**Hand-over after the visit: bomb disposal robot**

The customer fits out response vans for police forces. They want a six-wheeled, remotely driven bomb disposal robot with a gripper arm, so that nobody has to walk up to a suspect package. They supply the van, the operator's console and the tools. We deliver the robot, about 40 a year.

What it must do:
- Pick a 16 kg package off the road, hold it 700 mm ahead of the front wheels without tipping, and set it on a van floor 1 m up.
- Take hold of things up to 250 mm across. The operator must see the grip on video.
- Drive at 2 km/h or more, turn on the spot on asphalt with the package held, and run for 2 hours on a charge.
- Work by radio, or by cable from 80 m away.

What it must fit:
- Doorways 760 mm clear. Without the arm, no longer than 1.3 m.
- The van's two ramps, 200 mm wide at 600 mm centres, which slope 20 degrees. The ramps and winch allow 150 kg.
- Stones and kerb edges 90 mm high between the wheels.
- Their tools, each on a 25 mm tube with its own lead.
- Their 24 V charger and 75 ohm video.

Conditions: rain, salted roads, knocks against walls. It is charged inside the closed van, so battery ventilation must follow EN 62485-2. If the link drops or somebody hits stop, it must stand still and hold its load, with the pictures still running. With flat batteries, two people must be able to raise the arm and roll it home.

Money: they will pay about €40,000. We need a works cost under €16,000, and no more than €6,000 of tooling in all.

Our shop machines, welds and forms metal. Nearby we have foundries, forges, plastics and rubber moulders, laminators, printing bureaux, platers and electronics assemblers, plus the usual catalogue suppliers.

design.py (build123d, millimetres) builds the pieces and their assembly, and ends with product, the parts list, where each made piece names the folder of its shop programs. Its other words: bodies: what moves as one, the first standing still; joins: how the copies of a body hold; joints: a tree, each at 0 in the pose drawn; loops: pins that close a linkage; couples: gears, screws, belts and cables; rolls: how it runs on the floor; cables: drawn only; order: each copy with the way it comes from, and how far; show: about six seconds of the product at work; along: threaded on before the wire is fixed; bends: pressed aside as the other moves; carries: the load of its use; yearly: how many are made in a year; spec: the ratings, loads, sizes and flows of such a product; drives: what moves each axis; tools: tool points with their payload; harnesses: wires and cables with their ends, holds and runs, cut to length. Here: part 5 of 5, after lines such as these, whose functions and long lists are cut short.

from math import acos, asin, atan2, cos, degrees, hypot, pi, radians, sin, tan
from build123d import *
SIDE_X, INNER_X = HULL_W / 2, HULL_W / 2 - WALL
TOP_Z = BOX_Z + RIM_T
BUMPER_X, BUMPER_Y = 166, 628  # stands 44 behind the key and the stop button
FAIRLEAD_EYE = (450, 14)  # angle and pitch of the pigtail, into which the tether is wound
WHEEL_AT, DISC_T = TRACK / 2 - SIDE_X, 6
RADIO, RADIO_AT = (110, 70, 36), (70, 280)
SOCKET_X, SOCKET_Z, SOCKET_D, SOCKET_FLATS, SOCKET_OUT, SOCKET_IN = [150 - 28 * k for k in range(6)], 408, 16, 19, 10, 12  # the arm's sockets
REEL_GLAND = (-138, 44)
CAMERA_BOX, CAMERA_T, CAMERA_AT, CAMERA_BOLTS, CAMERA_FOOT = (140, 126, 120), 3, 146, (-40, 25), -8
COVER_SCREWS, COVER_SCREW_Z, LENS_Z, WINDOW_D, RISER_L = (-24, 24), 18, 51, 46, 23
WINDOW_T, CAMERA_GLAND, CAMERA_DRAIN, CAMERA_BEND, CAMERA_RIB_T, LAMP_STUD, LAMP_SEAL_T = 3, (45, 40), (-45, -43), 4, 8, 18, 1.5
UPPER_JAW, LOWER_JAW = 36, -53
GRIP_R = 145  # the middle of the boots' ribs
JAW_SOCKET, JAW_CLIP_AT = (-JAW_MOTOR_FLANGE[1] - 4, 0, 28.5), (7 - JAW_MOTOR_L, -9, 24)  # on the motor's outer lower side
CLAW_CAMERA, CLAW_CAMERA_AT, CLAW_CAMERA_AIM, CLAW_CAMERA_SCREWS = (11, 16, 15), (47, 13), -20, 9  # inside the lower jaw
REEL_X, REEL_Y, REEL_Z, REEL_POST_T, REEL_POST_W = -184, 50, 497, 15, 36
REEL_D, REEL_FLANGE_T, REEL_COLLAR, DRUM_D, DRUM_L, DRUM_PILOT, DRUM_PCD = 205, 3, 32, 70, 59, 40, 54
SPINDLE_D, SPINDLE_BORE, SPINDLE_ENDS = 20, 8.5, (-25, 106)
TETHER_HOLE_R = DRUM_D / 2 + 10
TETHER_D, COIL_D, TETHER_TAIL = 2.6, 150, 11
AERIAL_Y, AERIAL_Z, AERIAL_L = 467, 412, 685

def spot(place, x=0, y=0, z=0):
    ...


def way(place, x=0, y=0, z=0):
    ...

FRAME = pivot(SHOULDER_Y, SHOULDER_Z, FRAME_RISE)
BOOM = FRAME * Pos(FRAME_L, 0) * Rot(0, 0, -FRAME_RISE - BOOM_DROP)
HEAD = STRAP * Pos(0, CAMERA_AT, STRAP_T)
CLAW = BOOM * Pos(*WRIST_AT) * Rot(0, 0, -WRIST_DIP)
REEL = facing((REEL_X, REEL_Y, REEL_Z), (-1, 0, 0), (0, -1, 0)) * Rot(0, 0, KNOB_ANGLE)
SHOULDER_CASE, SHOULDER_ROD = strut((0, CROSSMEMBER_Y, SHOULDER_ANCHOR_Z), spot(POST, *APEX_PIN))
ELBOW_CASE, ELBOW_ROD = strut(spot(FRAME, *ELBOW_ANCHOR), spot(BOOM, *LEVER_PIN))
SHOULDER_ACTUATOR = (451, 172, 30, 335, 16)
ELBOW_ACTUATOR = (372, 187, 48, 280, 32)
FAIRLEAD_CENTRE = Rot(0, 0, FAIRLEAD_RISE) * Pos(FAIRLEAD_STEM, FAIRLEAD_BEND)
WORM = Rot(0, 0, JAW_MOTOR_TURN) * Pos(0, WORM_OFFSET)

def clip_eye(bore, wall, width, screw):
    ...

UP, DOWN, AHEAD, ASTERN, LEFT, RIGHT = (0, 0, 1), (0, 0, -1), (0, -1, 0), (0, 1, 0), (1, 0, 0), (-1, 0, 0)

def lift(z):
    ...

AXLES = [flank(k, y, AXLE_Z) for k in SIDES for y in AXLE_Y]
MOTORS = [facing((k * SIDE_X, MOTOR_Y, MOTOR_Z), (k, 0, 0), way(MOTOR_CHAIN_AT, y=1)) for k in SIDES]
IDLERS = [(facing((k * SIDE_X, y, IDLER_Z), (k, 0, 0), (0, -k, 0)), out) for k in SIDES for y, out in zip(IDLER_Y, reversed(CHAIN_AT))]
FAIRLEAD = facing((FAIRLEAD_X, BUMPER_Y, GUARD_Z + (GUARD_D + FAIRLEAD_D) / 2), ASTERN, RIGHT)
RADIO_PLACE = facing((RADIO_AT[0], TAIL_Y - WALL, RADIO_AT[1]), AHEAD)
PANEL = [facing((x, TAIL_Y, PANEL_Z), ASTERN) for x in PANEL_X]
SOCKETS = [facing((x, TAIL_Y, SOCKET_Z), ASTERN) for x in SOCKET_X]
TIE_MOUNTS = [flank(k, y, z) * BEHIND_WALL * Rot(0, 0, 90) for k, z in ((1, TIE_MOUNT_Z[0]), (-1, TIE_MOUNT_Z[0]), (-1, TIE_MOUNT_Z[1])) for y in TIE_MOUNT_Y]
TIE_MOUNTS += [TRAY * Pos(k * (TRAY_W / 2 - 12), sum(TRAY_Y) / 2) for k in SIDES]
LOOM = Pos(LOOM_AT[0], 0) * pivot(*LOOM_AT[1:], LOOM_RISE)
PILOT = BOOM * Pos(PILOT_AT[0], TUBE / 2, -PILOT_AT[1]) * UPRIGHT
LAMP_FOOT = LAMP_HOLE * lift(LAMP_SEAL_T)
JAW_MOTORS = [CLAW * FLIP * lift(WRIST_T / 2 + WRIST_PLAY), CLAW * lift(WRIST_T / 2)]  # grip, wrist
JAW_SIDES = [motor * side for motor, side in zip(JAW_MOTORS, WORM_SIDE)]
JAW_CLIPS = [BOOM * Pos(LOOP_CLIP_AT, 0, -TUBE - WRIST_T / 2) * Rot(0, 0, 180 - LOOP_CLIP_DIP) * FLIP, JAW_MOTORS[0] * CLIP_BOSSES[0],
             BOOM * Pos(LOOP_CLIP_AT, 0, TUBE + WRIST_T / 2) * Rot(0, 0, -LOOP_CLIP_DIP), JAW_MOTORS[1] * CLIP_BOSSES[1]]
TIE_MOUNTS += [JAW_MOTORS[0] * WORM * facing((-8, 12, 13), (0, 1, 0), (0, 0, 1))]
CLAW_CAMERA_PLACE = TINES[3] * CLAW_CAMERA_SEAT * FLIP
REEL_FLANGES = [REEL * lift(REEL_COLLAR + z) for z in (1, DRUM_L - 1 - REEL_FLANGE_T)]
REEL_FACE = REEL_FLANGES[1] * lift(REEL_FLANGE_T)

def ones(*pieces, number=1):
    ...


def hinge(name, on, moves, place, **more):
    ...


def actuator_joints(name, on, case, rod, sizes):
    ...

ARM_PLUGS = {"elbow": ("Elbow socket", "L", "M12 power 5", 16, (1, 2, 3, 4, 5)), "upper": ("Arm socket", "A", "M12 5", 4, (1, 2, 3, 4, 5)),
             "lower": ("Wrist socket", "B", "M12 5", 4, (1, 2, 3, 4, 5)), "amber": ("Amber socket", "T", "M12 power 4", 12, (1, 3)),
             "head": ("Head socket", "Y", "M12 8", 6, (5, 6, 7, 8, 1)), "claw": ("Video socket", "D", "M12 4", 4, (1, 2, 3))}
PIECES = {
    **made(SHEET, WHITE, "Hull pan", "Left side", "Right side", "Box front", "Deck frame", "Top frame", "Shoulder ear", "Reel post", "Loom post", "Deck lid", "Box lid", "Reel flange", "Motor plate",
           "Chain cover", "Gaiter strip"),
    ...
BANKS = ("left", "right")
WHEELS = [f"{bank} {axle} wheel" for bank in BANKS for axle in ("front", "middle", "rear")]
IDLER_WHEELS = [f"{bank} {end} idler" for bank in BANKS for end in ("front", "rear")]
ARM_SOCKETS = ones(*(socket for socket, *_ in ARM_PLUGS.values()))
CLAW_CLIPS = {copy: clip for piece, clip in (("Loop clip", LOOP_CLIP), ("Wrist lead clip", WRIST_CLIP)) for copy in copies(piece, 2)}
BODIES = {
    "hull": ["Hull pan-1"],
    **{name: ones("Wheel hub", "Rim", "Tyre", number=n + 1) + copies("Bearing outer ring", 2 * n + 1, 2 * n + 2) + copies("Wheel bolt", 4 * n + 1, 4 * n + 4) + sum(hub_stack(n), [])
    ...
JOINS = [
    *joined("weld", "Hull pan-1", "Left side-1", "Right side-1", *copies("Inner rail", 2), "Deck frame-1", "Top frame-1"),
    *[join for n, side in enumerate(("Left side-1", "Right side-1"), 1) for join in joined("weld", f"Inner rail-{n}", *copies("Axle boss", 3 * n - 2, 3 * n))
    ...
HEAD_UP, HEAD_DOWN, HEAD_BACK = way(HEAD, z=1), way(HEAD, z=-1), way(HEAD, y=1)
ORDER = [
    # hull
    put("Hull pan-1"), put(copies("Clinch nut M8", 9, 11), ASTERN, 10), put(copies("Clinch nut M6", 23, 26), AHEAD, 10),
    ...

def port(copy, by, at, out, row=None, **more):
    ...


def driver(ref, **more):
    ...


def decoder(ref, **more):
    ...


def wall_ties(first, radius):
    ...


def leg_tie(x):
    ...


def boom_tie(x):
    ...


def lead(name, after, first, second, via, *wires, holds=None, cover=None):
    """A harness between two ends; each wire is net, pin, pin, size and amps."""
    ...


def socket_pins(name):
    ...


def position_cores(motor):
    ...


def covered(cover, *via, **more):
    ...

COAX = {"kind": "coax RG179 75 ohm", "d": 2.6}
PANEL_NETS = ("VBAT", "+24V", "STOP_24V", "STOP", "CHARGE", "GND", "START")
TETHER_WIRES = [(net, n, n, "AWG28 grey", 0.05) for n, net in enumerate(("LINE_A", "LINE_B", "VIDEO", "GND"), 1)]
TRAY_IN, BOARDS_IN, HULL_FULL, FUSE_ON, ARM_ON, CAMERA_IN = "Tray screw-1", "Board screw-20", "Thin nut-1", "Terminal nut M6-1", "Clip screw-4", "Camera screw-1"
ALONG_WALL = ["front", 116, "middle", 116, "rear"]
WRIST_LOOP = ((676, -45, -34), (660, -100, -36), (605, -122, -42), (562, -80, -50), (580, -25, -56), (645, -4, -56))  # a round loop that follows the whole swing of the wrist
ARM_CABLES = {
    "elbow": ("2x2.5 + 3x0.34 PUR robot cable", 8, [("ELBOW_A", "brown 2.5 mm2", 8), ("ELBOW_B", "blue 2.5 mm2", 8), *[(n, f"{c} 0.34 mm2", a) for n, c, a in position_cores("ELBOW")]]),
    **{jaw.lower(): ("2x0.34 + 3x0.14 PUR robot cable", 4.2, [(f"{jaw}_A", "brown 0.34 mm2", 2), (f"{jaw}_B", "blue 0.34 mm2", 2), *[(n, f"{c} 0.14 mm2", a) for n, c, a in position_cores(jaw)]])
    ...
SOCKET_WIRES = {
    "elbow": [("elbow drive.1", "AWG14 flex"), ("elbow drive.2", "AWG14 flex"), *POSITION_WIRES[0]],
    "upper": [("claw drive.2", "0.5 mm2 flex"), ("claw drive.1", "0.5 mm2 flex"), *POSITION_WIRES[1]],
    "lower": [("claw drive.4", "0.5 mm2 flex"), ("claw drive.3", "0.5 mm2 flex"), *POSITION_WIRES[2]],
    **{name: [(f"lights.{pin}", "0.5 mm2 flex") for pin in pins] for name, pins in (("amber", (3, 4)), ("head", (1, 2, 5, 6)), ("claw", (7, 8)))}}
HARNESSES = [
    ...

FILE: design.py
    {"name": "Panel", "after": "Tie mount-6",
     "ends": {"board": decoder("J2"), **{name: port(copy, "spade 4.8", spot(place, z=-36), AHEAD, LEFT, pitch=7 if name == "key" else 10)
                                         for name, copy, place in zip(("stop", "key", "charge"), ones("Stop button", "Key switch", "Charging socket"), PANEL)}},
     "holds": wall_ties(7, 4),
     "runs": [covered("ties", "board", 145, [-115, 140, 400], [-160, 145, 415], *ALONG_WALL),
              ["rear", 172, [-110, 460, 412], "stop"], ["rear", 137, [-135, 466, 402], "key"], ["rear", 115, "charge"]],
     "wires": [[net, f"board.{pin}", end, f"{size} mm2 flex {colour}", amps] for pin, (net, (end, size, colour, amps)) in enumerate(zip(PANEL_NETS, (
         ("key.1", 1, "red", 3.2), ("key.2", 1, "brown", 3.2), ("stop.1", 0.5, "violet", 0.25), ("stop.2", 0.5, "orange", 0.25),
         ("charge.1", 1, "pink", 4), ("charge.2", 1, "black", 4), ("key.3", 1, "white", 0.01))), 1)]},
    {"name": "Aerial lead", "after": HULL_FULL,
     "ends": {"radio": port("Radio unit-1", "SMA", spot(RADIO_PLACE, -35, RADIO[1] / 2, RADIO[2] / 2), UP), "aerial": port("Aerial-1", "lead", (SIDE_X - 15, AERIAL_Y, AERIAL_Z), RIGHT)},
     "runs": [["radio", 220, [45, 490, 375], [100, 467, 410], "aerial"]], "cables": [{"kind": "coax RG174 50 ohm", "d": 2.8, "from": "radio", "to": "aerial"}]},
    lead("Shoulder", HULL_FULL, driver("J2", keyed="by label"), port("Shoulder actuator-1", "lead", spot(SHOULDER_CASE, 44, -42, -25), LEFT, way(SHOULDER_CASE, 1), pitch=3.8),
         [165, [45, 165, 398], [78, 192, 372]], ("SHOULDER_A", 1, 1, "AWG14 flex red", 10.7), ("SHOULDER_B", 2, 2, "AWG14 flex black", 10.7)),
    lead("Shoulder position", HULL_FULL, driver("J6", keyed="by label"), port("Shoulder actuator-1", "lead", spot(SHOULDER_CASE, 62, -42, -25), LEFT, way(SHOULDER_CASE, 1), pitch=1.6),
         [160, [10, 178, 405], [48, 198, 398]], *[(net, n, n, f"AWG24 flex {colour}", amps) for n, (net, colour, amps) in enumerate(position_cores("SHOULDER"), 1)], cover="twisted"),
    lead("Reel stator", "Slip ring-1", decoder("J8", fitted_in_place=True), port("Slip ring-1", "lead", spot(REEL, z=SPINDLE_ENDS[1] - 18), LEFT, UP, pitch=1.1),
         [115, [-128, 58, 392], "gland", 175, [-140, 47, 488], [-160, REEL_Y, REEL_Z], [-220, REEL_Y, REEL_Z]], *TETHER_WIRES,
         holds={"gland": {"by": "Reel gland-1", "at": [*REEL_GLAND, TOP_Z + 4], "along": list(UP)}}, cover="shrink"),  # lined with adhesive, so that the gland seals on it
    lead("Reel rotor", "Slip ring-1", port("Slip ring rotor-1", "lead", spot(REEL, z=SPINDLE_ENDS[1] + 6), RIGHT, way(REEL, y=1), pitch=1),
         port("Tether-1", "solder", spot(REEL_FLANGES[1], -TETHER_HOLE_R, 0, TETHER_TAIL), RIGHT, way(REEL, y=1), pitch=1), [62, spot(REEL_FACE, -20, 0, 29)], *TETHER_WIRES, cover="shrink"),
    {"name": "Arm sockets", "after": HULL_FULL,
     "ends": {"elbow drive": driver("J3", keyed="by label"), "claw drive": driver("J4"), "positions": driver("J7"), "lights": decoder("J6"),
              **{name: port(copy, "lead", spot(place, 0, -2, -SOCKET_IN), AHEAD, LEFT, pitch=3.4 if name == "elbow" else 2.4) for name, copy, place in zip(ARM_CABLES, ARM_SOCKETS, SOCKETS)}},
     "holds": {**wall_ties(1, 6), "fan": {"at": [140, 475, 388], "along": [-0.6, 0.8, 0]}},
     "runs": [["elbow drive", 185, [85, 128, 402], [150, 126, 398], "front"], ["claw drive", 95, [140, 142, 382], "front"], ["positions", 105, [160, 130, 378], "front"],
              covered("ties", "lights", 345, [-30, 135, 415], [140, 116, 415], "front"), covered("ties", *ALONG_WALL, 78, "fan"),
              *[["fan", length, name] for name, length in zip(ARM_CABLES, (85, 85, 100, 120, 140, 170))]],
     "wires": [[net, source, f"{name}.{pin}", f"{size} {colour.split()[0]}", amps]
               for name, wires in SOCKET_WIRES.items() for (pin, (net, colour, amps)), (source, size) in zip(socket_pins(name), wires)]},
    *[{"name": f"{name} video", "after": HULL_FULL,
       "ends": {"radio": port("Radio unit-1", "BNC", spot(RADIO_PLACE, x, RADIO[1] / 2, RADIO[2] / 2), UP, keyed="by label"),
                "socket": port(ARM_SOCKETS[n], "lead", spot(SOCKETS[n], 0, 3, -SOCKET_IN), AHEAD)},
       "runs": [["radio", 130, [SOCKET_X[n] + 28, 510, 388], "socket"]], "cables": [{**COAX, "from": "radio", "to": "socket"}]} for name, n, x in (("Head", 4, 35), ("Claw", 5, 7))],
    {"name": "Arm", "after": ARM_ON,
     "ends": {**{f"{name} plug": port(f"{socket}-1", plug, spot(place, z=SOCKET_OUT), ASTERN, LEFT, exit=list(UP), keyed=f"{coding}-coded", amps=amps)
                 for (name, (socket, coding, plug, amps, _)), place in zip(ARM_PLUGS.items(), SOCKETS)},
              "elbow": port("Elbow actuator-1", "mould", spot(ELBOW_CASE, 34, 14, -31), LEFT),
              **{name: port(motor, "M8 5", spot(side, *JAW_SOCKET), way(side, -1), way(side, y=1), keyed="by its clip, from which it reaches no other socket")
                 for name, motor, side in zip(("upper", "lower"), ones("Jaw motor", "Wrist motor"), JAW_SIDES)},
              "amber": port("Amber lamp-1", "mould", spot(PILOT, -14, 0, 8), RIGHT, after="Amber lamp screw-1"),
              "claw": port("Claw camera-1", "mould", spot(CLAW_CAMERA_PLACE, -2, -CLAW_CAMERA[1] / 2, 11), way(CLAW_CAMERA_PLACE, -0.6, -0.8)),
              "head": {"by": "strip", "at": spot(HEAD, *CAMERA_GLAND, 24), "along": HEAD_DOWN, "body": "boom", "after": CAMERA_IN},
              "camera": port("Camera-1", "ferrule", spot(HEAD, 25, CAMERA_FOOT, LENS_Z + 12), LEFT, HEAD_BACK, pitch=5, after=CAMERA_IN),
              "lamp": port("Floodlamp-1", "ferrule", spot(LAMP_FOOT, z=-LAMP_STUD), HEAD_DOWN, LEFT, pitch=4)},
     "holds": {"fan": {"by": "Loom clamp-1", "at": spot(LOOM), "along": way(LOOM, 1)},
               **{f"leg{n}": leg_tie(x) for n, x in enumerate((280, 400, 540), 1)}, **{f"boom{n}": boom_tie(x) for n, x in enumerate((200, 340, 485, 600), 1)},
               **{f"clip{n}": {"by": copy, "at": spot(p, *clip_eye(*clip)), "along": way(p, 1)} for n, ((copy, clip), p) in enumerate(zip(CLAW_CLIPS.items(), JAW_CLIPS), 1)},
               "worm": {"tie": "Tie mount-12", "at": spot(TIE_MOUNTS[11], z=7), "along": way(TIE_MOUNTS[11], y=1)},
               "box": {"by": "Camera gland-1", "at": spot(HEAD, *CAMERA_GLAND, -4), "along": HEAD_UP, "after": CAMERA_IN}},
     "runs": [*[[f"{name} plug", length, "fan"] for name, length in zip(ARM_CABLES, (132, 116, 108, 110, 120, 138))],
              covered("white braid", "fan", 345, [100, 470, 550], "leg1", 121, "leg2", 141, "leg3"),
              covered("grey braid", "leg2", 215, spot(FRAME, 470, 28, -112), spot(FRAME, 510, -15, -90), "elbow"),
              ["leg3", 385, spot(FRAME, 640, 45, -105), spot(HEAD, *CAMERA_GLAND, -80), "box", 28, "head"],
              ["head", 85, spot(HEAD, 54, 15, 55), "camera"], ["head", 110, spot(HEAD, 30, 36, 72), "lamp"],
              covered("braid", "leg3", 495, spot(FRAME, 600, 5, -95), spot(FRAME, 665, -80, -88), spot(FRAME, 750, -125, -72), spot(BOOM, 115, -45, -52), spot(BOOM, 155, 12, -45),
                      "boom1", 145, "boom2", 150, "boom3", 117, "boom4"),
              ["boom1", 150, spot(BOOM, 140, 28, -42), "amber"],
              ["boom4", 95, spot(BOOM, 630, 23, 2), spot(BOOM, 646, 19, 26), "clip3", 71, "clip4", 39, "lower"],
              ["boom4", 70, spot(BOOM, 640, 19, -32), "clip1", 410, *[spot(BOOM, *p) for p in WRIST_LOOP], "clip2", 39, "upper"],
              ["clip2", 135, spot(JAW_MOTORS[0] * WORM, -60, 27, 26), "worm", 47, "claw"]],
     "wires": [[net, f"head.{pin}", end, f"0.5 mm2 flex {colour}", amps]
               for (pin, (net, colour, amps)), end in zip(socket_pins("head"), ("lamp.1", "lamp.2", "camera.1", "camera.2", "camera.3"))],
     "cables": [{"kind": kind, "d": d, "from": f"{name} plug", "to": name, "cores": [[net, str(pin), str(pin), colour, amps] for pin, (net, colour, amps) in socket_pins(name)]}
                for name, (kind, d, _) in ARM_CABLES.items()]}]

product = {
    "name": "Six-wheeled bomb disposal robot",
    "yearly": 40,
    "pieces": PIECES,
    "bodies": BODIES,
    "joins": JOINS,
    "joints": [
        *[hinge(name, "hull", name, axle * lift(WHEEL_AT)) for name, axle in zip(WHEELS, AXLES)],
        *[hinge(f"{bank} pinion", "hull", f"{bank} pinion", motor) for bank, motor in zip(BANKS, MOTORS)],
        *[hinge(name, "hull", name, place * lift(out)) for name, (place, out) in zip(IDLER_WHEELS, IDLERS)],
        hinge("shoulder", "hull", "frame", FRAME, range=[-15, 45]),
        hinge("elbow", "frame", "boom", BOOM, range=[-14, 62]),
        # The wrist motor turns the lower jaw, and the jaw motor rides on that and turns the upper one.
        # The arm driver board keeps wrist plus grip under 65, short of where the upper jaw's bar meets the wrist plate.
        hinge("wrist", "boom", "lower jaw", CLAW, range=[-45, 45]),
        hinge("grip", "lower jaw", "upper jaw", CLAW, range=[LOWER_JAW - UPPER_JAW, 46]),
        *actuator_joints("shoulder", "hull", SHOULDER_CASE, SHOULDER_ROD, SHOULDER_ACTUATOR),
        *actuator_joints("elbow", "frame", ELBOW_CASE, ELBOW_ROD, ELBOW_ACTUATOR),
        hinge("reel", "hull", "reel", REEL * lift(REEL_COLLAR + DRUM_L / 2), holds_by=["Drag washer-1", "Reel drum-1"])],
    "loops": [{"between": ["shoulder rod", "frame"], "at": spot(SHOULDER_ROD), "axis": list(RIGHT)},
              {"between": ["elbow rod", "boom"], "at": spot(ELBOW_ROD), "axis": list(RIGHT)}],
    "couples": [{"follows": f"{bank} {follower}", "drive": f"{bank} {axle} wheel", "between": [wheel, f"Sprocket-{5 * b + driver}"], "belt": chain, "crossed": "idler" in follower}
                for b, bank in enumerate(BANKS) for follower, wheel, axle, driver, chain in (
                    ("pinion", f"Pinion-{b + 1}", "front", 2, f"Motor chain-{b + 1}"),
                    ("middle wheel", f"Sprocket-{5 * b + 3}", "front", 1, f"Axle chain-{2 * b + 1}"),
                    ("front idler", f"Idler sprocket-{2 * b + 1}", "front", 1, f"Axle chain-{2 * b + 1}"),
                    ("rear wheel", f"Sprocket-{5 * b + 5}", "middle", 4, f"Axle chain-{2 * b + 2}"),
                    ("rear idler", f"Idler sprocket-{2 * b + 2}", "middle", 4, f"Axle chain-{2 * b + 2}"))],
    "bends": [["Gaiter-1", copy] for copy in ones("Shoulder actuator", "Shoulder actuator rod")],
    "rolls": {"along": list(AHEAD), "wheels": [[name, f"Tyre-{n}"] for n, name in enumerate(WHEELS, 1)]},
    "drives": [
        # 36 N m through 12 to 26 teeth; a turn on the spot on asphalt asks 62 with the payload, and 69 if the robot weighs 129 kg
        *[{"joint": f"{bank} front wheel", "by": ones("Drive motor", "Drive motor shaft", number=n), "rated": 71.5, "peak": 108, "speed": 230, "brake": True} for n, bank in enumerate(BANKS, 1)],
        # An actuator's lever shortens as its link rises: 229 to 86 at the shoulder, 207 to 63 at the elbow.
        # Torques and speeds are the least of each range; peak is at the driver's current limit, a quarter over the rated thrust.
        {"joint": "shoulder", "by": ones("Shoulder actuator", "Shoulder actuator rod"), "rated": 510, "peak": 640, "speed": 4.7, "brake": True},
        {"joint": "elbow", "by": ones("Elbow actuator", "Elbow actuator rod"), "rated": 280, "peak": 350, "speed": 5.2, "brake": True},
        {"joint": "wrist", "by": ones("Wrist motor", "Wrist motor shaft"), "rated": 40, "peak": 55, "speed": 15, "brake": True},
        {"joint": "grip", "by": ones("Jaw motor", "Jaw motor shaft"), "rated": 40, "peak": 55, "speed": 15, "brake": True}],
    "tools": [{"on": "Lower drive tine-1", "at": spot(CLAW, GRIP_R), "payload_kg": 16}],
    "carries": [{"on": ones("Lower drive tine", "Lower idler tine"), "newtons": 157}],
    "harnesses": HARNESSES,
    "cables": [{"d": TETHER_D, "finish": "#3a3226 plastic", "through": [
        ["hull", [REEL_X - REEL_COLLAR - DRUM_L / 2, REEL_Y, REEL_Z - (COIL_D + TETHER_D) / 2], list(ASTERN)],
        ["hull", spot(FAIRLEAD * FAIRLEAD_CENTRE, z=-FAIRLEAD_EYE[1] / 2), list(ASTERN)], ["hull", [-SIDE_X, BUMPER_Y + 400, TETHER_D / 2], list(ASTERN)]]}],
    "order": ORDER,
    "show": [{"move": {"roll": 400, "reel": 180}, "seconds": 1.5},
             {"light": True, "seconds": 0.3},
             {"move": {"shoulder": -4, "wrist": -12, "grip": 20}, "seconds": 1},
             {"move": {"wrist": 25, "grip": -70}, "seconds": 1},
             {"move": {"shoulder": 22, "elbow": 28, "wrist": 0}, "seconds": 1.7},
             {"move": {"roll": 0, "reel": 0}, "seconds": 1.2}],
    "spec": {"grams": 115000, "volts": 24, "run_hours": 2, "size": [None, 690, None]}}
